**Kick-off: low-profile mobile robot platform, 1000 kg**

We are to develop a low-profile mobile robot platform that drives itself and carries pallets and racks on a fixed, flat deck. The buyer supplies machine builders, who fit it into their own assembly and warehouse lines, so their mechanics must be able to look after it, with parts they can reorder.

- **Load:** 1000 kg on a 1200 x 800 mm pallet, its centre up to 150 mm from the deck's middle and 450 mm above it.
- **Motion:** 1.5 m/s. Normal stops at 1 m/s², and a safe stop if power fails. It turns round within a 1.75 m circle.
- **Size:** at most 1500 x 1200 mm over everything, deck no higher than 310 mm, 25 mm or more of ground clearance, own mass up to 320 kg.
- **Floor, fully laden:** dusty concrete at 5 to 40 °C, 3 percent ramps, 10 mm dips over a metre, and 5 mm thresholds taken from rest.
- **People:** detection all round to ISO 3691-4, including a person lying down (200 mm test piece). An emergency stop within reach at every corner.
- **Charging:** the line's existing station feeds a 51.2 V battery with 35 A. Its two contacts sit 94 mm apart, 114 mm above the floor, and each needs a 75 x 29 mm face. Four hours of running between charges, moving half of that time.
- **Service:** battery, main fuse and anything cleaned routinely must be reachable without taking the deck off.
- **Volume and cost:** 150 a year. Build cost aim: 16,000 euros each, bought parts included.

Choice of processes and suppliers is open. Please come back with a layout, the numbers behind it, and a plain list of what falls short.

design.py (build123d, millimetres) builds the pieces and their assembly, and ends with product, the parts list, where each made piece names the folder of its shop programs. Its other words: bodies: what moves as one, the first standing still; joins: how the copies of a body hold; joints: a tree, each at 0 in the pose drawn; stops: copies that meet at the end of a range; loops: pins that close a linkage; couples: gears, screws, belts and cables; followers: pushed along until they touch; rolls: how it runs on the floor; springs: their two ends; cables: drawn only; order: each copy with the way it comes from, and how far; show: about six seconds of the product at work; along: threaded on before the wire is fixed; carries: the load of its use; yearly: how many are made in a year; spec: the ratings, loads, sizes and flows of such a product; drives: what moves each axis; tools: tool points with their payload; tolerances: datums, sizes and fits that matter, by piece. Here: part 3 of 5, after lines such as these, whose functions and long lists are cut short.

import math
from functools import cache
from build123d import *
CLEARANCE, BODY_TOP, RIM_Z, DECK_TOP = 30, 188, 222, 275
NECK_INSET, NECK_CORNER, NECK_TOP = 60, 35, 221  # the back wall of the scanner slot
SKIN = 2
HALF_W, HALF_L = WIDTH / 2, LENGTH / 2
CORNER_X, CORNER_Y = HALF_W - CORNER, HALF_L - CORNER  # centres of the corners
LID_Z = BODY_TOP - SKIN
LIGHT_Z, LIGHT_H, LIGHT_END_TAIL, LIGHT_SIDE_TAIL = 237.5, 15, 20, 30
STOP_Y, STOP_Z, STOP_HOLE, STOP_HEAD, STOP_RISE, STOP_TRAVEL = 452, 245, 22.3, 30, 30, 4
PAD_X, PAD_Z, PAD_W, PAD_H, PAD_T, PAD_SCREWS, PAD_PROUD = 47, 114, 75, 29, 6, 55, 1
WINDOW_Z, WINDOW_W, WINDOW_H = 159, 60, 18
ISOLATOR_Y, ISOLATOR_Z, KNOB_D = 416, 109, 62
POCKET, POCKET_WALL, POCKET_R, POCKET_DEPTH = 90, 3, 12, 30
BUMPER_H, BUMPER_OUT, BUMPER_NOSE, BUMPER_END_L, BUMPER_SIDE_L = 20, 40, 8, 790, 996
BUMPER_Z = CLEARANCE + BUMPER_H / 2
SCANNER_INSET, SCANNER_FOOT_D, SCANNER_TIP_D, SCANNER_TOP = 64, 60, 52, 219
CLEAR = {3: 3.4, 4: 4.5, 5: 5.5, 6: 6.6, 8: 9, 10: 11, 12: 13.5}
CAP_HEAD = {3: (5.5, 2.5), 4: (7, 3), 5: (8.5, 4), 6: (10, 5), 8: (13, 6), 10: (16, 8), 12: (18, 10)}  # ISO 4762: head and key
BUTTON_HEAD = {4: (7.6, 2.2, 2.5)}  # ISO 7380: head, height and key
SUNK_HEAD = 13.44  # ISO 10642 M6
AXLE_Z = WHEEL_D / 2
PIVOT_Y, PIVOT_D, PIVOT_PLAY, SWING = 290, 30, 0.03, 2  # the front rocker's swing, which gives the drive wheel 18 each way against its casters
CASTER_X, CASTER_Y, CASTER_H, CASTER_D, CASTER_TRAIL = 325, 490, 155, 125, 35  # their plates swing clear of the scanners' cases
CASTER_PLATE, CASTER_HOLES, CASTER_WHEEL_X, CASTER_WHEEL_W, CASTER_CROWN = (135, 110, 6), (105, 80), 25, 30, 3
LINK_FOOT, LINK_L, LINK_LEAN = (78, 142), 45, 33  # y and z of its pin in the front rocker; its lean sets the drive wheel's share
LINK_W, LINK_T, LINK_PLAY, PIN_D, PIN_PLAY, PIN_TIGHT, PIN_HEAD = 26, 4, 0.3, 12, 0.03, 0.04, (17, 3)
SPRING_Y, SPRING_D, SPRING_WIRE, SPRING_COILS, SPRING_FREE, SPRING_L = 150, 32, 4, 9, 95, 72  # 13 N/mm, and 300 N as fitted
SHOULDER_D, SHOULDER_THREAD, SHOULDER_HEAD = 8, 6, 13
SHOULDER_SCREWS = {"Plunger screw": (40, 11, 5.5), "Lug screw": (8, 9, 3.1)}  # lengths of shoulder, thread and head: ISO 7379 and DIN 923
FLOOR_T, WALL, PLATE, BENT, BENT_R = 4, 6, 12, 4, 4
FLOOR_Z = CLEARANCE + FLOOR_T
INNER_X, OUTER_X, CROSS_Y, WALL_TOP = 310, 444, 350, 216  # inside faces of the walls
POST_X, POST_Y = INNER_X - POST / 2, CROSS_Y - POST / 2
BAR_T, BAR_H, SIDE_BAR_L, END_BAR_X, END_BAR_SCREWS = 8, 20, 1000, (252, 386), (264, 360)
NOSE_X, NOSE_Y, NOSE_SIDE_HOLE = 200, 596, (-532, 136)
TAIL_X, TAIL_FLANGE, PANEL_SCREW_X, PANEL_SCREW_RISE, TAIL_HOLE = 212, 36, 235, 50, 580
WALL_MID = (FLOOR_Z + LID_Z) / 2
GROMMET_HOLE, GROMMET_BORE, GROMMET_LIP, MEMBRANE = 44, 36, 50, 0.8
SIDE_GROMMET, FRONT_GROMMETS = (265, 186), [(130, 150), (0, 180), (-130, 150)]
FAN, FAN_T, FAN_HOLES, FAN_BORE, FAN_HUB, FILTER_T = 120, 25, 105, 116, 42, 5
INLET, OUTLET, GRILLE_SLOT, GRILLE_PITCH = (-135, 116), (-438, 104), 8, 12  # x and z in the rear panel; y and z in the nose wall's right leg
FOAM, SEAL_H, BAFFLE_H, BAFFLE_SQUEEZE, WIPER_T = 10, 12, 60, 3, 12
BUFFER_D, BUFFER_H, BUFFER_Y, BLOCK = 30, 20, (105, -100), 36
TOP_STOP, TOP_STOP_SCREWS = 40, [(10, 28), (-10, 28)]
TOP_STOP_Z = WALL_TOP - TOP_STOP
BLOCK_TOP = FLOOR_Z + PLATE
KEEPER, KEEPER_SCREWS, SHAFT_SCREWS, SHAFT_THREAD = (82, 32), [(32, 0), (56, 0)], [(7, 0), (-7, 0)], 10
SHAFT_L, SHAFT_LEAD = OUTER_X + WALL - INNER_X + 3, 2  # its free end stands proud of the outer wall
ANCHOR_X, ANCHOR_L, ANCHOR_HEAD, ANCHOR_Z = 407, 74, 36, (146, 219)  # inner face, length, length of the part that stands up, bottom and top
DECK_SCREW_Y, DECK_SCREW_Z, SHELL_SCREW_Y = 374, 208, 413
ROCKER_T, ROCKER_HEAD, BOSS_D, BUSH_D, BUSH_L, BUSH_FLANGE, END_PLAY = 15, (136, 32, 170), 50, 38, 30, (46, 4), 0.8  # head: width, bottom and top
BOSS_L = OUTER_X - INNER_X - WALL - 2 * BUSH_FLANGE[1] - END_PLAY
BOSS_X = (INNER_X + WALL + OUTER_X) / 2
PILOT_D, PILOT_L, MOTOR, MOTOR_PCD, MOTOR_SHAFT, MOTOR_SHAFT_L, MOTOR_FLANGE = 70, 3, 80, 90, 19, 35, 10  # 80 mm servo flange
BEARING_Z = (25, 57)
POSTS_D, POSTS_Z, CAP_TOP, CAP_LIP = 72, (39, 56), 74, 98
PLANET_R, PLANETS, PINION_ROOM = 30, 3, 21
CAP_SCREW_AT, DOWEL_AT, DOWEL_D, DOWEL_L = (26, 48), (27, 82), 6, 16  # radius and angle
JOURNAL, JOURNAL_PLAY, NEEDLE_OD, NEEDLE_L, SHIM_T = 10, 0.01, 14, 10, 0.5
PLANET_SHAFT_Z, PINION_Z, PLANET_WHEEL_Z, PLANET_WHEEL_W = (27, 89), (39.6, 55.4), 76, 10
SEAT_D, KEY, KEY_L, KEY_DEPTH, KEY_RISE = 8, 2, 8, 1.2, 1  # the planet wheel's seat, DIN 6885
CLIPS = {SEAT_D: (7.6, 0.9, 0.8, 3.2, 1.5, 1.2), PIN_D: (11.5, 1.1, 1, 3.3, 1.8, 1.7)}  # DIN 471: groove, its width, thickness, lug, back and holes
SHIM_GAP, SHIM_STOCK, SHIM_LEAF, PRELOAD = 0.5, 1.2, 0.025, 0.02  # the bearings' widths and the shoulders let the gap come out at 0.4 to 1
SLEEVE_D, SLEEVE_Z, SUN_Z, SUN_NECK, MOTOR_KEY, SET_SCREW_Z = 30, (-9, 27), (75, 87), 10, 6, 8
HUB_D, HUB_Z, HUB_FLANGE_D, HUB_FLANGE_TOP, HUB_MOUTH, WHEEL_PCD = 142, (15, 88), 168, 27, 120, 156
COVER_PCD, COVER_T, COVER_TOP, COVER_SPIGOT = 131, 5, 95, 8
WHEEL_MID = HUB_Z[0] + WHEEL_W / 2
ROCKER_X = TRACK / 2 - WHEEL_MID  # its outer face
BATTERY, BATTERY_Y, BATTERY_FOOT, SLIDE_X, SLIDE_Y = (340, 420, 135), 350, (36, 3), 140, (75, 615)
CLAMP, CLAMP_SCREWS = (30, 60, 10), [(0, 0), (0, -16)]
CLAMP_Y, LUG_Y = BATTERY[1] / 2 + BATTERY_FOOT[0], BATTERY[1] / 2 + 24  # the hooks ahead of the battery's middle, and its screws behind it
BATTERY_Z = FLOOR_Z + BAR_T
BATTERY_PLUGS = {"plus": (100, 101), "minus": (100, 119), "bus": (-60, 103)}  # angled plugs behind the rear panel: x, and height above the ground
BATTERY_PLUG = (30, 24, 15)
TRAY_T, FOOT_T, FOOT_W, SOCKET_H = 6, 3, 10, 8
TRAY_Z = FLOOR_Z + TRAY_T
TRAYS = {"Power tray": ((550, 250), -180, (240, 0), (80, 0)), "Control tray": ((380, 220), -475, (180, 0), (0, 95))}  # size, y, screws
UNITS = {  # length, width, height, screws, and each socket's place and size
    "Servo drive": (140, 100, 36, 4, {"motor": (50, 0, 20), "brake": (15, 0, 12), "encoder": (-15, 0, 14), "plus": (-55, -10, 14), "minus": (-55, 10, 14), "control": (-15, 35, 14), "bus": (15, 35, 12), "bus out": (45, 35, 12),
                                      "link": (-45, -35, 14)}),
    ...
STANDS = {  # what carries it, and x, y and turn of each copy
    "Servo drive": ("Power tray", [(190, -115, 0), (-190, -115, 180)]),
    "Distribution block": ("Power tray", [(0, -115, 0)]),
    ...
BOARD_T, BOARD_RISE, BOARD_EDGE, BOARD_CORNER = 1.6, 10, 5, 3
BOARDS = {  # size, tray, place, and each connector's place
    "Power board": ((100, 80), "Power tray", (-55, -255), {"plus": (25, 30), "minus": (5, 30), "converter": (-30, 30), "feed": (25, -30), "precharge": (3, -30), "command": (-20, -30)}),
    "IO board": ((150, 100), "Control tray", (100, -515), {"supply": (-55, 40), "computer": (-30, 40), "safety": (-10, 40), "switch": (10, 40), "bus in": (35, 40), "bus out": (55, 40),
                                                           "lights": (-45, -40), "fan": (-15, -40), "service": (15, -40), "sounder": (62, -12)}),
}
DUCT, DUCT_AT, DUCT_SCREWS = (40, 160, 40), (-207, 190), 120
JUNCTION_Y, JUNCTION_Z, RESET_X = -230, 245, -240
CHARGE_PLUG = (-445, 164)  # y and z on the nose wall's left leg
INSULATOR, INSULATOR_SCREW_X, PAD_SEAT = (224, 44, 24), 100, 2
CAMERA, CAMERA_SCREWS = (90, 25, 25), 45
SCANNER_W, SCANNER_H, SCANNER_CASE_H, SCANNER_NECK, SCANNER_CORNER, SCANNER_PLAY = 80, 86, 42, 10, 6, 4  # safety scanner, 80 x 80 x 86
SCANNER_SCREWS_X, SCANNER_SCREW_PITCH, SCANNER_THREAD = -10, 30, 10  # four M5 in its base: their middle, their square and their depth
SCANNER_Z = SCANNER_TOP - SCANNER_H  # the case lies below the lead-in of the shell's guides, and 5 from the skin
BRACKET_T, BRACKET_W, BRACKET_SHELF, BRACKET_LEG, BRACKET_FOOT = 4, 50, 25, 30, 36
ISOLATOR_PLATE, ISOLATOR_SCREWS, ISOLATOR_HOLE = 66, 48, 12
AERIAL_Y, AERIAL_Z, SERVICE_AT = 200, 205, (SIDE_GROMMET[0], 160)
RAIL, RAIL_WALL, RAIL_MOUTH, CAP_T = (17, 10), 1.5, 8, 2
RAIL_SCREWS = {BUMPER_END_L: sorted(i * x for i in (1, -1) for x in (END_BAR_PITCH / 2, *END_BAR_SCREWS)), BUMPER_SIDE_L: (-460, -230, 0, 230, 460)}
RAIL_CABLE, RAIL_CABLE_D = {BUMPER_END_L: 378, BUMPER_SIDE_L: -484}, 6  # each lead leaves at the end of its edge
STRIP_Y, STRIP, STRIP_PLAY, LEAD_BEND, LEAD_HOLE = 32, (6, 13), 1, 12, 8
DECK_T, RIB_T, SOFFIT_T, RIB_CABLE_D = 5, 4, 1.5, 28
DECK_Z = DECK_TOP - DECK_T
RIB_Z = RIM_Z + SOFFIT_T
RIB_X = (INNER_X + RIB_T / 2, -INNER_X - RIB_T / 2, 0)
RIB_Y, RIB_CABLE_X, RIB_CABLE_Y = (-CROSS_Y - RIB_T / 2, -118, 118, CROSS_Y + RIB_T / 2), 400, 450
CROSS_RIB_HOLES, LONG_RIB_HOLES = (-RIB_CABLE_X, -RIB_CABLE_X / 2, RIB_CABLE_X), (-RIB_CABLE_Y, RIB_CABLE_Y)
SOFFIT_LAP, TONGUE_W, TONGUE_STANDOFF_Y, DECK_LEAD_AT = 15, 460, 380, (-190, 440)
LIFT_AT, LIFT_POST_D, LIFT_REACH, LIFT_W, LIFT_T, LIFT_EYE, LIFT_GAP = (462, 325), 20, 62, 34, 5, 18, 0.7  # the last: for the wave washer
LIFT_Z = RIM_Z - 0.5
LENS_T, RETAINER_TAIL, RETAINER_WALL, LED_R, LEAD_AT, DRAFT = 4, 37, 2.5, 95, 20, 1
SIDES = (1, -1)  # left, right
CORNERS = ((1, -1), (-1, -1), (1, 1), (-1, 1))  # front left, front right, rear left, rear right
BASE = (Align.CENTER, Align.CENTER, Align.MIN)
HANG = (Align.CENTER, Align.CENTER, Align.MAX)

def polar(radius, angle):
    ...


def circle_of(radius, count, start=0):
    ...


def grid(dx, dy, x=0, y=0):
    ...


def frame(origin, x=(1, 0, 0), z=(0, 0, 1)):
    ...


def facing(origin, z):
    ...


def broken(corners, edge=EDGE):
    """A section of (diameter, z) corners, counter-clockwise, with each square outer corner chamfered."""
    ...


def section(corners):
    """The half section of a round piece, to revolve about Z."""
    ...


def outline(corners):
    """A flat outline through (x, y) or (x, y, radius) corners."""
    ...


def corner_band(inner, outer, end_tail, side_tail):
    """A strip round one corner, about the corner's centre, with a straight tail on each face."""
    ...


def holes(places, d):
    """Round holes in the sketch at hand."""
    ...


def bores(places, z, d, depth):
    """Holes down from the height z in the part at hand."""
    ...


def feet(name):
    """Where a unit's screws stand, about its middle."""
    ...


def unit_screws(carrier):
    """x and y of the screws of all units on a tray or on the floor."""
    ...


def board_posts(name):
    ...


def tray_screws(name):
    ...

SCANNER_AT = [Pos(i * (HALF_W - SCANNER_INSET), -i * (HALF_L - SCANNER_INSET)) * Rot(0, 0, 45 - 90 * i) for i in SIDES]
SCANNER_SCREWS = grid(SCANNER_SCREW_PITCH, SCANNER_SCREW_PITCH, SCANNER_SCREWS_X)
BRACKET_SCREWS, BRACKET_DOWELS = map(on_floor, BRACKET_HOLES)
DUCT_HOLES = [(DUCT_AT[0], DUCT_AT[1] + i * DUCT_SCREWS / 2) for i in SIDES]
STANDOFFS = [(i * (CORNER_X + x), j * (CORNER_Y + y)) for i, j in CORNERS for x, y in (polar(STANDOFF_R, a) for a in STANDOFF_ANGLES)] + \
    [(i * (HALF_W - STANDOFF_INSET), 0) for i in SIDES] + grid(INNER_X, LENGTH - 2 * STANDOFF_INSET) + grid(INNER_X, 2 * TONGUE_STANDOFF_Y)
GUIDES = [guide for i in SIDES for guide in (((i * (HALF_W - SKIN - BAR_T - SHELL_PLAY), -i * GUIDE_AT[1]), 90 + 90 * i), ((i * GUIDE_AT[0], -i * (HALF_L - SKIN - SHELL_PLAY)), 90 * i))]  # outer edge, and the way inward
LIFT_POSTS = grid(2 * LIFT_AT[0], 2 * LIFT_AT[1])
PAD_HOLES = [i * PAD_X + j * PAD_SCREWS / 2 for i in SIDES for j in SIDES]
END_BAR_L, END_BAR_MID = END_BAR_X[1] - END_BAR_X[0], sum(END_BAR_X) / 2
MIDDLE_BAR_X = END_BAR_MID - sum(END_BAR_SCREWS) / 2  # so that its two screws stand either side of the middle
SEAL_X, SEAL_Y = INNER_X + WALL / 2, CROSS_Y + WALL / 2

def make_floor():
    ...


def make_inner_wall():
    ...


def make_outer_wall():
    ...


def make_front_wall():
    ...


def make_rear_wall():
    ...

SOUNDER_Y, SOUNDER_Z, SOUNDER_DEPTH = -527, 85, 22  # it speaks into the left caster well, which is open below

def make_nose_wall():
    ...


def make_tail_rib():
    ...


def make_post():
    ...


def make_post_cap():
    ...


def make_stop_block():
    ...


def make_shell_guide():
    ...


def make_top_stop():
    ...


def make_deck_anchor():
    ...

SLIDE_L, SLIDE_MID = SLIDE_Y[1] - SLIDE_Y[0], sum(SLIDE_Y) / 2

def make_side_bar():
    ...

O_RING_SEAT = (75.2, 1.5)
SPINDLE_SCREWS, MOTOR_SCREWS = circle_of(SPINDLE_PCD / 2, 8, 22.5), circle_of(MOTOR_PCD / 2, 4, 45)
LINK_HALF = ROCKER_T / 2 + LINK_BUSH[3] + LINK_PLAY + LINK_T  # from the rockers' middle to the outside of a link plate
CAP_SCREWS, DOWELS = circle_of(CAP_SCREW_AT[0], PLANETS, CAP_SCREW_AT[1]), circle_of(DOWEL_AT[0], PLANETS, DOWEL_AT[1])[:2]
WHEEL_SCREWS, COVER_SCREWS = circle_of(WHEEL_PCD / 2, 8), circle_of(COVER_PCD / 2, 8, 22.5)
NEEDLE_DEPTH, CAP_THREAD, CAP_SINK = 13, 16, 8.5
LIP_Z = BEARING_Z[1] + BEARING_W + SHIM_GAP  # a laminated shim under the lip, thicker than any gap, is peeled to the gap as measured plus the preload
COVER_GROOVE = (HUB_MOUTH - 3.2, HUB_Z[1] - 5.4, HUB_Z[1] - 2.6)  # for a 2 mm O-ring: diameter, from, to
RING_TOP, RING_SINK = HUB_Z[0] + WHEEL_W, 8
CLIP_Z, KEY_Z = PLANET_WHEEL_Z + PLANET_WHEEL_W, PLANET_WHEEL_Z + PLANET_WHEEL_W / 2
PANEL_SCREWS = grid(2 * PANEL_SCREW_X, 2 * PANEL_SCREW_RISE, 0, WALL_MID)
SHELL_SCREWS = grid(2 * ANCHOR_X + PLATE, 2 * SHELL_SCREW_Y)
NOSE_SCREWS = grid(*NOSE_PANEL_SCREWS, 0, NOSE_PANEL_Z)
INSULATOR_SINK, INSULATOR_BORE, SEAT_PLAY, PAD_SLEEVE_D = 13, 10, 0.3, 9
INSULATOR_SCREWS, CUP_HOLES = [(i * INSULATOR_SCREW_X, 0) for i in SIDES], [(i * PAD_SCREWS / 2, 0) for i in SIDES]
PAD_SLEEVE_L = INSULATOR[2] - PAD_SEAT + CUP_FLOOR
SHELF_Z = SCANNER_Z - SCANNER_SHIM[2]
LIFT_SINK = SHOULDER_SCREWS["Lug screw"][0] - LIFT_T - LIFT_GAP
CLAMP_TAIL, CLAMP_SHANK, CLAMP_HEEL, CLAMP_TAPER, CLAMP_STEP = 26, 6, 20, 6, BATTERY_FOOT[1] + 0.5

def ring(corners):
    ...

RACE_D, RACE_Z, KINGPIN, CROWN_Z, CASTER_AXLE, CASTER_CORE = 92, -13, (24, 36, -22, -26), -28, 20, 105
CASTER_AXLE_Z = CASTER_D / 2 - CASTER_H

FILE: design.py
@cache
def make_caster_plate():
    pin, head, neck, end = KINGPIN
    with BuildPart() as plate:
        with BuildSketch():
            RectangleRounded(*CASTER_PLATE[:2], 10)
            holes(grid(*CASTER_HOLES), CLEAR[10])
        extrude(amount=-CASTER_PLATE[2])
        revolve(section([(0, end), (head, end), (head, neck), (pin, neck), (pin, RACE_Z), (RACE_D, RACE_Z), (RACE_D, -CASTER_PLATE[2]), (0, -CASTER_PLATE[2])]), Axis.Z)
    return plate.part


@cache
def make_caster_fork():
    pin, head, neck, end = KINGPIN
    web, outer = CASTER_WHEEL_X - CASTER_WHEEL_W / 2 - 2, CASTER_WHEEL_X + CASTER_WHEEL_W / 2
    with BuildPart() as fork:
        revolve(section(broken([(0, CROWN_Z), (RACE_D, CROWN_Z), (RACE_D, RACE_Z), (pin + 0.1, RACE_Z), (pin + 0.1, neck + 0.1), (head + 0.4, neck + 0.1), (head + 0.4, end - 0.2), (0, end - 0.2)], 1)), Axis.Z)
        extrude(Plane.YZ * outline([(-38, CROWN_Z), (CASTER_TRAIL - 16, CASTER_AXLE_Z - 22, 20), (CASTER_TRAIL + 24, CASTER_AXLE_Z - 22, 18), (42, CROWN_Z)]), amount=web, both=True)
        with Locations(facing((0, CASTER_TRAIL, CASTER_AXLE_Z), (1, 0, 0))):
            Cylinder(CASTER_AXLE / 2, 2 * outer)
            Cylinder(15, 2 * web + 3.8)
            with Locations(*[(0, 0, i * (outer - 1.95)) for i in SIDES]):
                Cylinder(15, 3.9)
    return fork.part


@cache
def make_caster_wheel():
    half = CASTER_WHEEL_W / 2
    hub, rim, web = 52, CASTER_CORE - 14, 5
    return ring([(CASTER_AXLE + 0.06, -half), (hub, -half), (hub, -web), (rim, -web), (rim, -half), (CASTER_CORE, -half), (CASTER_CORE, half), (rim, half), (rim, web), (hub, web), (hub, half),
                 (42, half), (42, half - 4), (CASTER_AXLE + 0.06, half - 4)])


@cache
def make_caster_tyre():
    half, shoulder = CASTER_WHEEL_W / 2, CASTER_D / 2 - CASTER_CROWN
    with BuildPart() as tread:  # crowned, so that it swivels with little scrub
        with BuildSketch(Plane.XZ):
            with BuildLine():
                Polyline((shoulder, half), (CASTER_CORE / 2, half), (CASTER_CORE / 2, -half), (shoulder, -half))
                ThreePointArc((shoulder, -half), (CASTER_D / 2, 0), (shoulder, half))
            make_face()
        revolve(axis=Axis.Z)
    return tread.part


# ======== Bought: electrics

@cache
def make_unit(name):
    length, width, height, _, sockets = UNITS[name]
    with BuildPart() as unit:
        with BuildSketch():
            RectangleRounded(length + 2 * FOOT_W, width, 3)
            holes(feet(name), CLEAR[4])
        extrude(amount=FOOT_T)
        with BuildSketch(Plane.XY.offset(FOOT_T)):
            RectangleRounded(length, width, 4)
            if name in ("Servo drive", "Converter", "Computer", "Brake chopper"):  # cooling fins
                with GridLocations(8, width, int(length / 8) - 2, 2):
                    Rectangle(4, 12, mode=Mode.SUBTRACT)
        extrude(amount=height - FOOT_T)
        with BuildSketch(Plane.XY.offset(height)):
            for x, y, size in sockets.values():
                with Locations((x, y)):
                    Rectangle(size, size)
                    with Locations((size / 2, size / 2)):
                        Rectangle(size / 3, size / 3, rotation=45, mode=Mode.SUBTRACT)
        extrude(amount=SOCKET_H)
    return unit.part


@cache
def make_battery():
    wide, long, high = BATTERY
    with BuildPart() as pack:
        with BuildSketch():
            with Locations((0, long / 2)):
                RectangleRounded(wide, long + BATTERY_FOOT[0], 4, align=(Align.CENTER, Align.MAX))
            with Locations(*[(i * SLIDE_X, -CLAMP_Y) for i in SIDES]):  # notches round the clamps hold its front sideways
                Rectangle(CLAMP[0] + 1, 2 * CLAMP_HEEL + 1, mode=Mode.SUBTRACT)
            with Locations(*[(i * SLIDE_X, LUG_Y - 10) for i in SIDES]):  # two lugs screw its rear to the slides
                RectangleRounded(30, 44, 4)
            with Locations(*[(i * SLIDE_X, LUG_Y) for i in SIDES]):
                SlotOverall(CLEAR[6] + 2, CLEAR[6], rotation=90, mode=Mode.SUBTRACT)
        extrude(amount=BATTERY_FOOT[1])
        with BuildSketch():
            RectangleRounded(wide - 2, long - 2, 5)
        extrude(amount=high - 16)
        with BuildSketch(Plane.XY.offset(high - 16)):  # its lid
            RectangleRounded(wide, long, 6)
        extrude(amount=16)
        with Locations(*[(x, (long + BATTERY_PLUG[1]) / 2 - 1, z - BATTERY_Z) for x, z in BATTERY_PLUGS.values()]):
            Box(*BATTERY_PLUG)
        with BuildSketch(Plane.XY.offset(high - 45)):  # a handle at each end, to draw and carry it by
            with Locations(*[(0, i * long / 2) for i in SIDES]):
                RectangleRounded(140, 76, 14)
                RectangleRounded(120, 56, 6, mode=Mode.SUBTRACT)
        extrude(amount=12)
    return pack.part


SCANNER_PLUGS = [(-26, -SCANNER_W / 2 - 8, z) for z in (11, 26)]  # M12: supply with safety outputs, and Ethernet


@cache
def make_scanner():
    half, high = SCANNER_W / 2, SCANNER_CASE_H
    with BuildPart() as scanner:  # X points out of the corner; it scans just under 200 over the floor, and its case lies under the lid
        with BuildSketch():
            Circle(half)
            add(outline([(0, -half), (0, half), (-half, half, SCANNER_CORNER), (-half, -half, SCANNER_CORNER)]))
        extrude(amount=high)
        revolve(Plane.XZ * outline([(0, high), (SCANNER_FOOT_D / 2, high), (SCANNER_FOOT_D / 2, high + SCANNER_NECK), (SCANNER_TIP_D / 2, SCANNER_H, 1.5), (0, SCANNER_H)]), Axis.Z)
        with Locations(*[facing(plug, (0, 1, 0)) for plug in SCANNER_PLUGS]):
            Cylinder(6, 9, align=BASE)
        bores(SCANNER_SCREWS, SCANNER_THREAD, 5, SCANNER_THREAD)
    return scanner.part


@cache
def make_camera():
    with BuildPart() as camera:
        with BuildSketch():
            SlotOverall(*CAMERA[:2])
        extrude(amount=CAMERA[2])
        Cylinder(6, 8, align=HANG)
        bores([(-20, 0), (0, 0), (20, 0)], CAMERA[2], 11, 1)  # lenses and projector
        bores([(i * CAMERA_SCREWS / 2, 0) for i in SIDES], 8, 4, 8)
    return camera.part


STOP_COLLAR, STOP_STEM, STOP_THREAD, STOP_DEPTH = (25, 12), 22, 14, 46


@cache
def make_stop_body():
    d, high = STOP_COLLAR
    floor = high - 2 * STOP_TRAVEL
    return ring([(0, -STOP_THREAD), (22, -STOP_THREAD), (22, 0), (d - 1, 0), (d, 1), (d, 6), (d - 1, 6.5), (d, 7), (d, high), (STOP_STEM + 0.2, high), (STOP_STEM + 0.2, floor), (8.2, floor), (8.2, -2),
                 (13, -2), (13, -10), (0, -10)])


@cache
def make_stop_head():
    low = STOP_COLLAR[1] - STOP_TRAVEL
    return ring([(0, -5), (12, -5), (12, -2), (8, -2), (8, low), (STOP_STEM, low), (STOP_STEM, STOP_RISE - 9), (STOP_HEAD, STOP_RISE - 4), (STOP_HEAD, STOP_RISE - 1), (STOP_HEAD - 2, STOP_RISE), (0, STOP_RISE)])


@cache
def make_stop_contacts():
    with BuildPart() as contacts:
        with Locations((0, 0, 4 - STOP_THREAD)):
            Box(38, 30, STOP_DEPTH - STOP_THREAD + 4, align=HANG)
        bores([(0, 0)], 4 - STOP_THREAD, 22, 4)
    return contacts.part


RESET_DEPTH = 40


@cache
def make_reset_switch():
    with BuildPart() as switch:  # flush in the rear of the deck's rim
        revolve(section([(0, -RESET_DEPTH), (21, -RESET_DEPTH), (21, -STOP_THREAD), (22, -STOP_THREAD), (22, 0), (28, 0), (26, 2), (0, 2)]), Axis.Z)
        Box(2, 9, 12, mode=Mode.SUBTRACT)  # keyhole
    return switch.part


@cache
def make_sounder():
    with BuildPart() as sounder:
        revolve(section([(0, -SOUNDER_DEPTH), (21, -SOUNDER_DEPTH), (21, -STOP_THREAD), (22, -STOP_THREAD), (22, 0), (29, 0), (29, 8), (25, 10), (0, 10)]), Axis.Z)
        bores([(0, 0)] + circle_of(7, 6), 10, 3, 3)  # sound holes
    return sounder.part


SERVICE_DEPTH = 30


@cache
def make_service_socket():
    with BuildPart() as socket:  # in the right skin
        revolve(section([(0, -SERVICE_DEPTH), (21, -SERVICE_DEPTH), (21, -STOP_THREAD), (22, -STOP_THREAD), (22, 0), (30, 0), (28, 4), (18, 4), (18, -6), (0, -6)]), Axis.Z)
        bores(circle_of(5, 4, 45), -6, 3, 12)  # shrouded contacts
        with Locations((0, 9, 4)):
            Box(3, 3, 10, align=HANG, mode=Mode.SUBTRACT)  # keyway
    return socket.part


ISOLATOR_T, ISOLATOR_THREAD, SWITCH, SWITCH_SHAFT, SWITCH_DRIVE = 14, 12, (60, 18), 8, (6, 14)


@cache
def make_isolator_plate():
    with BuildPart() as plate:
        with BuildSketch():
            RectangleRounded(ISOLATOR_PLATE, ISOLATOR_PLATE, 4)
            holes([(0, 0)], SWITCH_SHAFT + 0.1)
        extrude(amount=ISOLATOR_T)
        bores([(0, 0)], 3, 16, 3)
        bores(grid(ISOLATOR_SCREWS, ISOLATOR_SCREWS), ISOLATOR_THREAD, 4, ISOLATOR_THREAD)
    return plate.part


@cache
def make_isolator_knob():
    with BuildPart() as knob:
        revolve(section(broken([(0, 0.5), (14, 0.5), (14, 2.9), (SWITCH_SHAFT, 2.9), (SWITCH_SHAFT, ISOLATOR_T + 0.1), (KNOB_D, ISOLATOR_T + 0.1), (KNOB_D, POCKET_DEPTH - 1), (0, POCKET_DEPTH - 1)], 0.8)), Axis.Z)
        with BuildSketch(Plane.XY.offset(POCKET_DEPTH - 1)):  # a hollow each side of the grip
            Circle(KNOB_D / 2 - 10)
            Rectangle(9, KNOB_D, mode=Mode.SUBTRACT)
        extrude(amount=-11, mode=Mode.SUBTRACT)
        with Locations((0, 0, 0.5)):  # its square shaft turns the switch
            Box(SWITCH_DRIVE[0], SWITCH_DRIVE[0], SWITCH_DRIVE[1], align=HANG)
    return knob.part


SWITCH_TERMINALS = (-SWITCH[0] / 2 - 6, 7.5, -10)


@cache
def make_isolator_switch():
    with BuildPart() as switch:
        with BuildSketch(Plane.XY.offset(-SKIN)):
            RectangleRounded(SWITCH[0], SWITCH[0], 5)
            holes(grid(ISOLATOR_SCREWS, ISOLATOR_SCREWS), CLEAR[4])
        extrude(amount=-SWITCH[1])
        with Locations((0, 0, -SKIN - SWITCH[1])):
            Cylinder(22, 14, align=HANG)
        bores([(0, 0)], -SKIN, SWITCH_DRIVE[0] * 1.5, SWITCH_DRIVE[1])
        x, y, z = SWITCH_TERMINALS
        with Locations(*[facing((x, i * y, z), (1, 0, 0)) for i in SIDES]):
            Cylinder(7, 7, align=BASE)
    return switch.part


@cache
def make_led_strip():
    with BuildPart() as strip:
        extrude(corner_band(LED_R + 0.1, LED_R + 2, RETAINER_TAIL - 6, RETAINER_TAIL - 6), amount=5, both=True)
    return strip.part


def lead_root(length):
    """Where a contact strip's lead comes out of it."""
    return RAIL_CABLE[length] - math.copysign(LEAD_BEND, RAIL_CABLE[length])


@cache
def make_contact_strip(length):
    with BuildPart() as strip:  # it lies between the two caps
        with BuildSketch(Plane.YZ):
            with Locations((STRIP_Y, 0)):
                RectangleRounded(*STRIP, 2.8)
        extrude(amount=length / 2 - CAP_T - 0.1, both=True)
        with Locations((lead_root(length) + math.copysign(length / 2, RAIL_CABLE[length]), STRIP_Y)):  # the lead turns in a slot of the end plug
            Box(length, 2 * STRIP[0], RAIL_CABLE_D, mode=Mode.SUBTRACT)
    return strip.part


AERIAL_STUD = 14


@cache
def make_aerial():
    with BuildPart() as aerial:
        with BuildSketch():
            SlotOverall(70, 24)
        extrude(amount=8)
        fillet(aerial.faces().sort_by(Axis.Z)[-1].edges(), 3)
        Cylinder(5, AERIAL_STUD, align=HANG)
    return aerial.part


@cache
def make_fan():
    with BuildPart() as fan:
        with BuildSketch():
            RectangleRounded(FAN, FAN, 4)
            holes(grid(FAN_HOLES, FAN_HOLES), CLEAR[4])
            holes([(0, 0)], FAN_BORE)
            Circle(FAN_HUB / 2)
        extrude(amount=FAN_T)
        with PolarLocations(0, 2):  # struts
            Box(FAN_BORE + 1, 4, 3, align=BASE, rotation=(0, 0, 45))
            Box(FAN_BORE + 1, 4, 3, align=BASE, rotation=(0, 0, -45))
        with Locations((0, 0, 14)):
            with PolarLocations((FAN_BORE + FAN_HUB) / 4 - 2, 7):  # blades
                Box((FAN_BORE - FAN_HUB) / 2, 24, 1.2, rotation=(45, 0, 0))
    return fan.part


LUG_T, LUG_DROP, LUG_L = 2, 14, 15


@cache
def make_pad_lug():
    with BuildPart() as lug:
        with BuildSketch():
            with Locations((0, -LUG_DROP / 2)):
                SlotCenterToCenter(LUG_DROP, 11, rotation=90)
            holes([(0, 0)], 6.4)
        extrude(amount=LUG_T)
        with Locations((0, -LUG_DROP)):
            Cylinder(3.8, LUG_L, align=BASE)
    return lug.part


@cache
def make_grommet(wall, skinned, hole=GROMMET_HOLE, bore=GROMMET_BORE, lip=GROMMET_LIP):
    """The skin of a membrane grommet is pierced for each cable, and closes round it."""
    skin = [(bore, (wall + MEMBRANE) / 2), (0, (wall + MEMBRANE) / 2), (0, (wall - MEMBRANE) / 2), (bore, (wall - MEMBRANE) / 2)] if skinned else []
    return ring(broken([(bore, -2), (lip, -2), (lip, 0), (hole, 0), (hole, wall), (lip, wall), (lip, wall + 2), (bore, wall + 2), *skin], 0.6))


def make_small_grommet(wall, skinned):
    return make_grommet(wall, skinned, RIB_CABLE_D, RIB_CABLE_D - 4, RIB_CABLE_D + 5)


@cache
def make_foam_strip(length, height):
    with BuildPart() as strip:  # drawn unsqueezed
        Box(length, FOAM, height, align=BASE)
    return strip.part


@cache
def make_lead_bush():
    end = -RAIL_WALL - SKIN - BAR_T
    return ring([(4, end), (RAIL_CABLE_D + 0.3, end), (RAIL_CABLE_D + 0.3, 0), (RAIL_MOUTH - 0.2, 0), (RAIL_MOUTH - 0.2, 1), (4, 1)])


GUARD_T = 1


@cache
def make_fan_guard():
    with BuildPart() as guard:
        with BuildSketch():
            RectangleRounded(FAN, FAN, 4)
            holes(grid(FAN_HOLES, FAN_HOLES), CLEAR[4])
            for radius in range(FAN_BORE // 2, 10, -8):
                Circle(radius, mode=Mode.SUBTRACT)
                Circle(radius - 6.5)
            Rectangle(FAN_BORE + 1, 2)
            Rectangle(2, FAN_BORE + 1)
        extrude(amount=GUARD_T)
    return guard.part


@cache
def make_fan_filter():
    with BuildPart() as mat:
        with BuildSketch():
            RectangleRounded(FAN + 4, FAN + 4, 4)
        extrude(amount=FILTER_T)
        bores([(0, 0)], FILTER_T, FAN_BORE, 1)
    return mat.part


@cache
def make_cable_duct():
    with BuildPart() as duct:
        Box(*DUCT, align=BASE)
        with Locations((0, 0, FOOT_T)):
            Box(DUCT[0] - 4, DUCT[1], DUCT[2], align=BASE, mode=Mode.SUBTRACT)
        with Locations((0, 0, 12)):
            with GridLocations(0, 20, 1, 7):
                Box(DUCT[0], 8, DUCT[2], align=BASE, mode=Mode.SUBTRACT)
        bores([(0, i * DUCT_SCREWS / 2) for i in SIDES], FOOT_T, CLEAR[4], FOOT_T)
    return duct.part


# ======== Bought: fasteners

M4_WASHER, M6_WASHER, M8_WASHER, HEAVY_WASHER = (4.3, 9, 0.8), (6.4, 12, 1.6), (8.4, 16, 1.6), (6.4, 17, 3)  # ISO 7089, and DIN 7349
WAVE_WASHER = (8.4, 16, 0.5)  # DIN 137, drawn flat


def key_socket(z, across, depth):
    extrude(Pos(0, 0, z) * hexagon(across), amount=-depth, mode=Mode.SUBTRACT)


def hexagon(across):
    with BuildSketch() as flat:
        RegularPolygon(across / 2, 6, major_radius=False)
    return flat.sketch


def shank(d, length):
    return [(0, -length), (0.8 * d, -length), (d, 0.1 * d - length)]


@cache
def make_cap_screw(d, length):
    head, key = CAP_HEAD[d]
    with BuildPart() as screw:
        revolve(section(shank(d, length) + [(d, 0), (head, 0), (head, 0.9 * d), (head - 0.2 * d, d), (0, d)]), Axis.Z)
        key_socket(d, key, 0.55 * d)
    return screw.part


@cache
def make_button_screw(d, length):
    head, high, key = BUTTON_HEAD[d]
    with BuildPart() as screw:
        revolve(section(shank(d, length) + [(d, 0), (head, 0), (head, 0.15 * high), (0.8 * head, 0.65 * high), (0.45 * head, high), (0, high)]), Axis.Z)
        key_socket(high, key, 0.6 * high)
    return screw.part


@cache
def make_sunk_screw(d, length):
    with BuildPart() as screw:
        revolve(section(shank(d, length) + [(d, (d - SUNK_HEAD) / 2), (SUNK_HEAD, 0), (0, 0)]), Axis.Z)
        key_socket(0, 4, 2.6)
    return screw.part


@cache
def make_set_screw(d, length):
    with BuildPart() as screw:
        revolve(section(shank(d, length) + [(d, 0), (0, 0)]), Axis.Z)
        key_socket(0, d / 2, 2)
    return screw.part


@cache
def make_shoulder_screw(name):
    length, threaded, head = SHOULDER_SCREWS[name]
    d = SHOULDER_D - 0.02
    with BuildPart() as screw:  # it stands on its shoulder
        revolve(section(shank(SHOULDER_THREAD, threaded) + [(SHOULDER_THREAD, 0), (d, 0), (d, length), (SHOULDER_HEAD, length), (SHOULDER_HEAD, length + head - 0.6), (SHOULDER_HEAD - 1.2, length + head),
                                                           (0, length + head)]), Axis.Z)
        if name == "Lug screw":
            with Locations((0, 0, length + head)):
                Box(SHOULDER_HEAD, 1.6, head / 2, align=HANG, mode=Mode.SUBTRACT)
        else:
            key_socket(length + head, 4, 3.3)
    return screw.part


FAN_STUD = (4, 35)


@cache
def make_fan_stud():
    d, length = FAN_STUD
    return ring([(0, 0), (d, 0), (d, length - 0.1 * d), (0.8 * d, length), (0, length)])


@cache
def make_nut(d, across, high):
    with BuildPart() as nut:
        extrude(hexagon(across), amount=high)
        bores([(0, 0)], high, d, high)
    return nut.part


@cache
def make_dowel(d, length):
    return ring(broken([(0, 0), (d, 0), (d, length), (0, length)]))


@cache
def make_board_post():
    with BuildPart() as post:
        extrude(hexagon(5.5), amount=BOARD_RISE)
        Cylinder(1.5, 5, align=HANG)
        bores([(0, 0)], BOARD_RISE, 3, 7)
    return post.part


# ======== Where each copy stands

X, Y, Z = Vector(1, 0, 0), Vector(0, 1, 0), Vector(0, 0, 1)
OVER = Rot(180, 0, 0)


def lengthwise(x, y=0, z=0):
    """For a plate that stands along the robot, with its first face at x."""
    return frame((x, y, z), Y, X)


def crosswise(y, x=0, z=0):
    """For a plate that stands across the robot, with its rear face at y."""
    return frame((x, y, z), X, -Y)


def both(inner, thickness):
    """First faces of a left and a right plate."""
    return inner, -inner - thickness


def on(places, offsets, z=0, turn=Location()):
    return [at * Pos(x, y, z) * turn for at in places for x, y in offsets]


HERE, MIDDLE = [Location()], [(0, 0)]
HUBS = [frame((i * ROCKER_X, 0, AXLE_Z), i * Y, i * X) for i in SIDES]
PLANET_FRAMES = [hub * Rot(0, 0, 360 * k / PLANETS) * Pos(PLANET_R, 0) for hub in HUBS for k in range(PLANETS)]
MOTORS = on(HUBS, MIDDLE, -ROCKER_T)
SUNS = on(HUBS, MIDDLE, turn=Rot(0, 0, 180))  # turned so that a gap faces each planet
BEARINGS = [hub * Pos(0, 0, z) for hub in HUBS for z in BEARING_Z]
BOSSES = [frame((i * BOSS_X, j * PIVOT_Y, AXLE_Z), i * Y, i * X) for i, j in CORNERS]
BOSS_ENDS = [boss * end * Pos(0, 0, BOSS_L / 2) for boss in BOSSES for end in (Location(), OVER)]
CASTERS = [Pos(i * CASTER_X, j * CASTER_Y, CASTER_H) for i, j in CORNERS]
CASTER_WHEELS = [caster * facing((i * CASTER_WHEEL_X, CASTER_TRAIL, CASTER_AXLE_Z), i * X) for caster in CASTERS for i in SIDES]
LINKS = [frame((i * (ROCKER_X - ROCKER_T / 2), *LINK_FOOT), (0, *polar(1, 90 - LINK_LEAN)), i * X) for i in SIDES]
EYES = [(0, 0), (LINK_L, 0)]
BUFFERS = [(i * (INNER_X + WALL + BLOCK / 2), BUFFER_Y[0]) for i in SIDES]
SPRINGS = [Pos(x, SPRING_Y, BLOCK_TOP) for x, _ in BUFFERS]
TOP_STOPS = [frame((i * (INNER_X + WALL), BUFFER_Y[1], TOP_STOP_Z), i * Y, i * X) for i in SIDES]
KEEPERS = [frame((i * INNER_X, j * PIVOT_Y, AXLE_Z), -j * Y, -i * X) for i, j in CORNERS]
DECK_SCREWS = [facing((i * (ANCHOR_X + PLATE + BENT), j * DECK_SCREW_Y, DECK_SCREW_Z), i * X) for i, j in CORNERS]
POSTS = grid(2 * POST_X, 2 * POST_Y)
END_BUMPERS = [Rot(0, 0, turn) * Pos(0, HALF_L, BUMPER_Z) for turn in (180, 0)]
SIDE_BUMPERS = [Rot(0, 0, turn) * Pos(0, HALF_W, BUMPER_Z) for turn in (-90, 90)]
BUMPERS = [(at, BUMPER_END_L) for at in END_BUMPERS] + [(at, BUMPER_SIDE_L) for at in SIDE_BUMPERS]
POCKET_AT = [lengthwise(HALF_W - POCKET_DEPTH, ISOLATOR_Y, ISOLATOR_Z)]
STOPS = [frame((i * HALF_W, j * STOP_Y, STOP_Z), i * Y, i * X) for i, j in CORNERS]
LIGHTS = [Pos(i * CORNER_X, j * CORNER_Y) * Rot(0, 0, math.degrees(math.atan2(j, i)) - 45) for i, j in CORNERS]
AERIALS = [frame((i * (HALF_W - NECK_INSET), -i * AERIAL_Y, AERIAL_Z), i * Y, i * X) for i in SIDES]
PADS = [crosswise(-HALF_L - PAD_PROUD, i * PAD_X, PAD_Z) for i in SIDES]
PAD_BACKS = [frame((x, -NOSE_Y, PAD_Z), -X, Y) for x in PAD_HOLES]
INSULATOR_AT, CAMERA_AT = [crosswise(-NOSE_Y - INSULATOR[2], 0, PAD_Z)], [crosswise(-NOSE_Y, 0, WINDOW_Z)]
FAN_AT, JUNCTION_AT = [crosswise(HALF_L - SKIN, *INLET)], [lengthwise(-INNER_X, JUNCTION_Y, JUNCTION_Z)]
CHARGE_PLUG_AT = [frame((NOSE_X - BENT, *CHARGE_PLUG), -Y, -X)]
NOSE_POSTS = [facing((x, -NOSE_Y, z), Y) for x, z in NOSE_SCREWS]
LIFTS = [frame((x, y, LIFT_Z), -math.copysign(1, y) * Y, -Z) for x, y in LIFT_POSTS]
BAFFLE_L, BAFFLE_Z = HALF_L - NECK_INSET - SKIN - CROSS_Y - WALL, RIM_Z + BAFFLE_SQUEEZE - BAFFLE_H
RIB_GROMMETS = [(crosswise(y + RIB_T / 2, x, STOP_Z), n, abs(x) < INNER_X and abs(y) > CROSS_Y) for n, y in enumerate(RIB_Y, 1) for x in CROSS_RIB_HOLES]  # and its rib, and whether it bounds the bay
CLAMPS = [Pos(i * SLIDE_X, BATTERY_Y - CLAMP_Y, BATTERY_Z) for i in SIDES]
RESET_AT, SOUNDER_AT = [frame((RESET_X, HALF_L, STOP_Z), -X, Y)], [lengthwise(NOSE_X, SOUNDER_Y, SOUNDER_Z)]
SERVICE_SOCKET_AT = [frame((-HALF_W, *SERVICE_AT), -Y, -X)]
BOARD_POSTS = board_posts("Power board") + board_posts("IO board")

AT = {
    "Floor": [Pos(0, 0, CLEARANCE)],
    "Inner wall": [lengthwise(x) for x in both(INNER_X, WALL)],
    "Outer wall": [frame((i * (OUTER_X + WALL / 2) + j * WALL / 2, 0, 0), -j * Y, -j * X) for i, j in CORNERS],
    "Front wall": [crosswise(-CROSS_Y)],
    "Rear wall": [crosswise(CROSS_Y + WALL)],
    "Nose wall": [Pos(0, -NOSE_Y)],
    "Tail rib": [frame((i * TAIL_X, HALF_L - SKIN, WALL_MID), i * X, i * Z) for i in SIDES],
    "Post": on(HERE, POSTS, FLOOR_Z),
    "Post cap": on(HERE, POSTS, RIM_Z - PLATE),
    "Stop block": on(HERE, BUFFERS, FLOOR_Z),
    "Top stop": TOP_STOPS,
    "Top stop screw": on(TOP_STOPS, TOP_STOP_SCREWS, -WALL, OVER),
    "Deck anchor": [frame((i * (ANCHOR_X + PLATE / 2) - j * PLATE / 2, 0, 0), j * Y, j * X) for i, j in CORNERS],
    "Deck spigot": on(HERE, POSTS, RIM_Z),
    "Shell guide": [Pos(*at) * Rot(0, 0, turn) * crosswise(BENT / 2) for at, turn in GUIDES],
    "Side bar": [frame((i * (HALF_W - SKIN), 0, BUMPER_Z), -i * Y, -i * X) for i in SIDES],
    "End bar": [frame((x, j * (HALF_L - SKIN), BUMPER_Z), math.copysign(1, x) * X, -j * Y) for j in (-1, 1) for x in (END_BAR_MID, MIDDLE_BAR_X, -END_BAR_MID)],
    "Battery slide": [frame((i * SLIDE_X, SLIDE_MID, FLOOR_Z), Y) for i in SIDES],
    "Rocker buffer": [at for x, y in BUFFERS for at in (Pos(x, y, BLOCK_TOP), Pos(x, BUFFER_Y[1], TOP_STOP_Z) * OVER)],
    "Rocker spring": SPRINGS,
    "Spring plunger": SPRINGS,
    "Plunger screw": SPRINGS,
    "Pivot shaft": on(KEEPERS, MIDDLE, -SHAFT_L / 2),
    "Keeper": KEEPERS,
    "Keeper screw": on(KEEPERS, KEEPER_SCREWS + SHAFT_SCREWS, WALL),
    "Rocker plate": [lengthwise(x) for x in both(ROCKER_X - ROCKER_T, ROCKER_T)],
    "Rear rocker plate": [lengthwise(x) for x in both(ROCKER_X - ROCKER_T, ROCKER_T)],
    "Rocker boss": BOSSES,
    "Pivot bush": BOSS_ENDS,
    "Link bush": [eye * end * Pos(0, 0, ROCKER_T / 2) for eye in on(LINKS, EYES) for end in (Location(), OVER)],
    "Link plate": [link * Pos(0, 0, z) for link in LINKS for z in both(LINK_HALF - LINK_T, LINK_T)],
    "Link pin": on(LINKS, EYES, -LINK_HALF),

    "Link circlip": on(LINKS, EYES, LINK_HALF + CLIPS[PIN_D][1] - CLIPS[PIN_D][2]),
    "Caster pad": CASTERS,
    "Caster plate": CASTERS,
    "Caster fork": CASTERS,
    "Caster wheel": CASTER_WHEELS,
    "Caster tyre": CASTER_WHEELS,
    "Caster screw": on(CASTERS, grid(*CASTER_HOLES), -CASTER_PLATE[2], OVER),
    "Spindle": HUBS,
    "Spindle screw": on(MOTORS, SPINDLE_SCREWS, 0, OVER),
    "Pilot O ring": on(HUBS, MIDDLE, -O_RING_SEAT[1] / 2),
    "Motor O ring": on(MOTORS, MIDDLE, O_RING_SEAT[1] / 2),
    "Carrier cap": HUBS,
    "Preload shim": on(HUBS, MIDDLE, LIP_Z - SHIM_GAP - PRELOAD),
    "Carrier dowel": on(HUBS, DOWELS, POSTS_Z[1] - DOWEL_L / 2),
    "Carrier screw": on(HUBS, CAP_SCREWS, CAP_TOP - CAP_SINK),
    "Inner needle bearing": on(PLANET_FRAMES, MIDDLE, POSTS_Z[0] - NEEDLE_L - 0.5),
    "Outer needle bearing": on(PLANET_FRAMES, MIDDLE, POSTS_Z[1] + 0.5),
    "Inner planet washer": on(PLANET_FRAMES, MIDDLE, POSTS_Z[0]),
    "Outer planet washer": on(PLANET_FRAMES, MIDDLE, POSTS_Z[1] - SHIM_T),
    "Planet shaft": PLANET_FRAMES,
    "Planet wheel": on(PLANET_FRAMES, MIDDLE, PLANET_WHEEL_Z),
    "Planet key": [at * frame((SEAT_D / 2 - KEY_DEPTH, 0, KEY_Z), Z, X) for at in PLANET_FRAMES],
    "Outer circlip": on(PLANET_FRAMES, MIDDLE, CLIP_Z),
    "Bearing outer ring": BEARINGS,
    "Bearing inner ring": BEARINGS,
    "Bearing balls": BEARINGS,
    "Hub": HUBS,
    "Hub seal": on(HUBS, MIDDLE, HUB_Z[0] + 0.5),
    "Hub cover": HUBS,
    "Cover O ring": on(HUBS, MIDDLE, sum(COVER_GROOVE[1:]) / 2),
    "Cover screw": on(HUBS, COVER_SCREWS, HUB_Z[1] + COVER_T),
    "Wheel ring": HUBS,
    "Drive tyre": on(HUBS, MIDDLE, WHEEL_MID),
    "Wheel screw": on(HUBS, WHEEL_SCREWS, RING_TOP - RING_SINK),
    "Motor stator": MOTORS,
    "Motor brake": MOTORS,
    "Motor encoder": MOTORS,
    "Motor rotor": on(SUNS, MIDDLE, -ROCKER_T),
    "Sun pinion": SUNS,
    "Sun set screw": [at * facing((0, -MOTOR_SHAFT / 2 - 5, SET_SCREW_Z), -Y) for at in SUNS],
    "Motor screw": on(MOTORS, MOTOR_SCREWS, -MOTOR_FLANGE, OVER),
    "Wiper ring": [lengthwise(x) for x in both(ROCKER_X - ROCKER_T - WIPER_T, WIPER_T)],
    "Battery": [Pos(0, BATTERY_Y, BATTERY_Z)],
    "Battery clamp": CLAMPS,
    "Clamp screw": on(CLAMPS, CLAMP_SCREWS, CLAMP[2]),
    "Battery screw": on(CLAMPS, [(0, CLAMP_Y + LUG_Y)], BATTERY_FOOT[1]),
    **{name: [Pos(0, y, FLOOR_Z)] for name, (_, y, *_) in TRAYS.items()},
    "Power tray screw": on(HERE, tray_screws("Power tray"), TRAY_Z),
    "Control tray screw": on(HERE, tray_screws("Control tray"), TRAY_Z),
    **{name: [Pos(x, y, FLOOR_Z if carrier == "Floor" else TRAY_Z) * Rot(0, 0, turn) for x, y, turn in places] for name, (carrier, places) in STANDS.items()},
    "Power unit screw": on(HERE, unit_screws("Power tray"), TRAY_Z + FOOT_T),
    "Control unit screw": on(HERE, unit_screws("Control tray"), TRAY_Z + FOOT_T),
    "Floor washer": on(HERE, unit_screws("Floor") + DUCT_HOLES, FLOOR_Z + FOOT_T),
    "Floor unit screw": on(HERE, unit_screws("Floor") + DUCT_HOLES, FLOOR_Z + FOOT_T + M4_WASHER[2]),
    **{name: [Pos(*place, TRAY_Z + BOARD_RISE)] for name, (_, _, place, _) in BOARDS.items()},
    "Board post": on(HERE, BOARD_POSTS, TRAY_Z),
    "Board screw": on(HERE, BOARD_POSTS, TRAY_Z + BOARD_RISE + BOARD_T),
    "Cable duct": [Pos(*DUCT_AT, FLOOR_Z)],
    "Fan": FAN_AT,
    "Fan guard": on(FAN_AT, MIDDLE, FAN_T),
    "Fan filter": [frame((INLET[0], HALF_L, INLET[1]), -X, Y)],
    "Fan stud": on(FAN_AT, grid(FAN_HOLES, FAN_HOLES), -SKIN),
    "Fan nut": on(FAN_AT, grid(FAN_HOLES, FAN_HOLES), FAN_T + GUARD_T),
    "Outlet screen": [lengthwise(BENT - NOSE_X, *OUTLET)],
    "Side seal": [frame((i * SEAL_X, 0, WALL_TOP), Y) for i in SIDES],
    "End seal": [Pos(0, -j * SEAL_Y, WALL_TOP) for j in SIDES],
    "Baffle": [frame((i * ((NOSE_X if j < 0 else TAIL_X + BENT) + FOAM / 2), j * (CROSS_Y + WALL + BAFFLE_L / 2), BAFFLE_Z), Y) for i, j in CORNERS],
    "Wall grommet": [crosswise(-CROSS_Y, *place) for place in FRONT_GROMMETS],
    "Side grommet": [frame((i * (INNER_X + WALL), *SIDE_GROMMET), Y, -i * X) for i in SIDES],
    "Rib grommet": [lengthwise(x, *NOSE_SIDE_HOLE) for x in both(NOSE_X - BENT, BENT)] + [lengthwise(x, TAIL_HOLE, WALL_MID) for x in both(TAIL_X, BENT)],
    "Charge plug": CHARGE_PLUG_AT,
    "Charge plug screw": on(CHARGE_PLUG_AT, feet("Charge plug"), FOOT_T),
    "Nose standoff": NOSE_POSTS,
    "Nose panel": [crosswise(BENT - NOSE_Y)],
    "Nose screw": on(NOSE_POSTS, MIDDLE, BENT),
    "Camera": CAMERA_AT,
    "Camera screw": on(CAMERA_AT, [(i * CAMERA_SCREWS / 2, 0) for i in SIDES], -BENT, OVER),
    "Pad insulator": INSULATOR_AT,
    "Insulator washer": on(INSULATOR_AT, INSULATOR_SCREWS, -INSULATOR_SINK),
    "Insulator screw": on(INSULATOR_AT, INSULATOR_SCREWS, M4_WASHER[2] - INSULATOR_SINK),
    "Pad sleeve": on(PAD_BACKS, MIDDLE, -PAD_SLEEVE_L),
    "Pad cup": on(PADS, MIDDLE, -PAD_PROUD),
    "Charging pad": PADS,
    "Pad screw": on(PADS, [(i * PAD_SCREWS / 2, 0) for i in SIDES]),
    "Pad lug": PAD_BACKS[::3],
    "Pad washer": PAD_BACKS[1:3],
    "Pad nut": [at * Pos(0, 0, t) for at, t in zip(PAD_BACKS, (LUG_T, M6_WASHER[2], M6_WASHER[2], LUG_T))],
    "Scanner bracket": on(SCANNER_AT, MIDDLE, FLOOR_Z),
    "Scanner shim": on(SCANNER_AT, SCANNER_SCREWS, SHELF_Z),
    "Scanner": on(SCANNER_AT, MIDDLE, SCANNER_Z),
    "Scanner screw": on(SCANNER_AT, SCANNER_SCREWS, SHELF_Z - BRACKET_T, OVER),
    "Bracket dowel": on(HERE, BRACKET_DOWELS, CLEARANCE),
    "Bracket screw": on(HERE, BRACKET_SCREWS, FLOOR_Z + BRACKET_T),
    "Main skin": HERE,
    "Right skin": HERE,
    "Lid": [Pos(0, 0, LID_Z)],
    "Shell washer": on(HERE, SHELL_SCREWS, BODY_TOP),
    "Shell screw": on(HERE, SHELL_SCREWS, BODY_TOP + HEAVY_WASHER[2]),
    "Service socket": SERVICE_SOCKET_AT,
    "Service socket nut": on(SERVICE_SOCKET_AT, MIDDLE, -SKIN, OVER),
    "Slot liner": [Pos(0, 0, BODY_TOP) * Rot(0, 0, turn) for turn in (0, 180)],
    "Pocket wall": POCKET_AT,
    "Pocket floor": on(POCKET_AT, MIDDLE, -SKIN),
    "Isolator plate": POCKET_AT,
    "Isolator knob": POCKET_AT,
    "Isolator switch": POCKET_AT,
    "Isolator screw": on(POCKET_AT, grid(ISOLATOR_SCREWS, ISOLATOR_SCREWS), -SKIN - SWITCH[1], OVER),
    "Camera window": [crosswise(SKIN - HALF_L, 0, WINDOW_Z)],
    "Aerial": AERIALS,
    "Aerial nut": on(AERIALS, MIDDLE, -SKIN, OVER),
    "Rear panel": [crosswise(HALF_L)],
    "Panel screw": [facing((x, HALF_L, z), Y) for x, z in PANEL_SCREWS],
    "End rail": END_BUMPERS,
    "Side rail": SIDE_BUMPERS,
    "Rail screw": [at * facing((x, RAIL_WALL, 0), Y) for at, length in BUMPERS for x in RAIL_SCREWS[length]],
    "Lead bush": [at * facing((RAIL_CABLE[length], RAIL_WALL, 0), Y) for at, length in BUMPERS],
    "End bumper": END_BUMPERS,
    "Side bumper": SIDE_BUMPERS,
    "End contact strip": END_BUMPERS,
    "Side contact strip": SIDE_BUMPERS,
    "Bumper cap": [at * frame((i * (length / 2 - CAP_T), 0, 0), Y, i * X) for at, length in BUMPERS for i in SIDES],
    "Deck plate": [Pos(0, 0, DECK_Z)],
    "Deck rim": [Pos(0, 0, RIM_Z)],
    "Right rim": [Pos(0, 0, RIM_Z)],
    "Long rib": [lengthwise(x - RIB_T / 2, 0, RIB_Z) for x in RIB_X],
    "Cross rib": [crosswise(y + RIB_T / 2, 0, RIB_Z) for y in RIB_Y],
    "Deck grommet": [lengthwise(x - RIB_T / 2, y, STOP_Z) for x in RIB_X for y in LONG_RIB_HOLES] + [at for at, _, bounds in RIB_GROMMETS if not bounds],
    "Bay grommet": [at for at, _, bounds in RIB_GROMMETS if bounds],
    "Deck block": on(HERE, POSTS, RIM_Z, OVER),
    "Deck strap": [frame((i * (ANCHOR_X + PLATE), j * DECK_SCREW_Y, DECK_Z), -Z, i * X) for i, j in CORNERS],
    "Deck washer": DECK_SCREWS,
    "Deck screw": on(DECK_SCREWS, MIDDLE, M8_WASHER[2]),
    "Deck standoff": on(HERE, STANDOFFS, RIB_Z, OVER),
    "Soffit": [Pos(0, 0, RIM_Z)],
    "Soffit screw": on(HERE, STANDOFFS, RIM_Z, OVER),
    "Soffit grommet": [Pos(*DECK_LEAD_AT, RIM_Z)],
    "Lug post": LIFTS,
    "Lifting lug": LIFTS,
    "Lug washer": on(LIFTS, MIDDLE, LIFT_T),
    "Lug screw": on(LIFTS, MIDDLE, -LIFT_SINK),
    "Light retainer": on(LIGHTS, MIDDLE, RIB_Z),
    "LED strip": on(LIGHTS, MIDDLE, LIGHT_Z),
    "Corner lens": [frame((i * CORNER_X, j * CORNER_Y, LIGHT_Z), i * X, i * j * Z) for i, j in CORNERS],
    "Stop button body": STOPS,
    "Stop button head": STOPS,
    "Stop button nut": on(STOPS, MIDDLE, -SKIN, OVER),
    "Stop button contacts": STOPS,
    "Reset switch": RESET_AT,
    "Reset switch nut": on(RESET_AT, MIDDLE, -SKIN, OVER),
    "Sounder": SOUNDER_AT,
    "Sounder nut": on(SOUNDER_AT, MIDDLE, -BENT, OVER),
    "Deck junction": JUNCTION_AT,
    "Junction screw": on(JUNCTION_AT, feet("Deck junction"), FOOT_T),
}
SCREWS = {  # standard, thread and length; all go in with medium threadlocker
    "Keeper screw": ("ISO4762", 6, 12), "Caster screw": ("ISO4762", 10, 16), "Spindle screw": ("ISO4762", 8, 25), "Carrier screw": ("ISO4762", 8, 20), "Cover screw": ("ISO7380", 4, 12),
    "Wheel screw": ("ISO4762", 6, 55), "Sun set screw": ("ISO4026", 5, 5), "Motor screw": ("ISO4762", 6, 20), "Clamp screw": ("ISO4762", 6, 16), "Power tray screw": ("ISO4762", 4, 10),
    "Battery screw": ("ISO4762", 6, 10), "Control tray screw": ("ISO4762", 4, 10), "Power unit screw": ("ISO4762", 4, 8), "Control unit screw": ("ISO4762", 4, 8), "Floor unit screw": ("ISO4762", 4, 8), "Board screw": ("ISO4762", 3, 6),
    "Nose screw": ("ISO4762", 5, 12), "Charge plug screw": ("ISO4762", 4, 8), "Camera screw": ("ISO4762", 4, 10), "Insulator screw": ("ISO4762", 4, 16), "Pad screw": ("ISO10642", 6, 40), "Scanner screw": ("ISO4762", 5, 12),
    "Bracket screw": ("ISO4762", 4, 8), "Isolator screw": ("ISO4762", 4, 30), "Panel screw": ("ISO7380", 4, 6), "Rail screw": ("ISO7380", 4, 12), "Deck screw": ("ISO4762", 8, 20),
    "Soffit screw": ("ISO7380", 4, 8), "Junction screw": ("ISO4762", 4, 8), "Deck spigot": ("ISO4762", 12, 12), "Top stop screw": ("ISO4762", 8, 20), "Shell screw": ("ISO4762", 6, 16),
}


def make_screw(name):
    standard, d, length = SCREWS[name]
    return {"ISO4762": make_cap_screw, "ISO7380": make_button_screw, "ISO10642": make_sunk_screw, "ISO4026": make_set_screw}[standard](d, length)


if __name__ == "__main__":
    assembly = Compound(children=[
        *[at * make_floor() for at in AT["Floor"]],  # Floor
        *[at * make_inner_wall() for at in AT["Inner wall"]],  # Inner wall
        *[at * make_outer_wall() for at in AT["Outer wall"]],  # Outer wall
        *[at * make_front_wall() for at in AT["Front wall"]],  # Front wall
        *[at * make_rear_wall() for at in AT["Rear wall"]],  # Rear wall
        *[at * make_nose_wall() for at in AT["Nose wall"]],  # Nose wall
        *[at * make_tail_rib() for at in AT["Tail rib"]],  # Tail rib
        *[at * make_post() for at in AT["Post"]],  # Post
        *[at * make_post_cap() for at in AT["Post cap"]],  # Post cap
        *[at * make_stop_block() for at in AT["Stop block"]],  # Stop block
        *[at * make_top_stop() for at in AT["Top stop"]],  # Top stop
        *[at * make_screw("Top stop screw") for at in AT["Top stop screw"]],  # Top stop screw
        *[at * make_deck_anchor() for at in AT["Deck anchor"]],  # Deck anchor
        *[at * make_screw("Deck spigot") for at in AT["Deck spigot"]],  # Deck spigot
        *[at * make_shell_guide() for at in AT["Shell guide"]],  # Shell guide
        *[at * make_side_bar() for at in AT["Side bar"]],  # Side bar
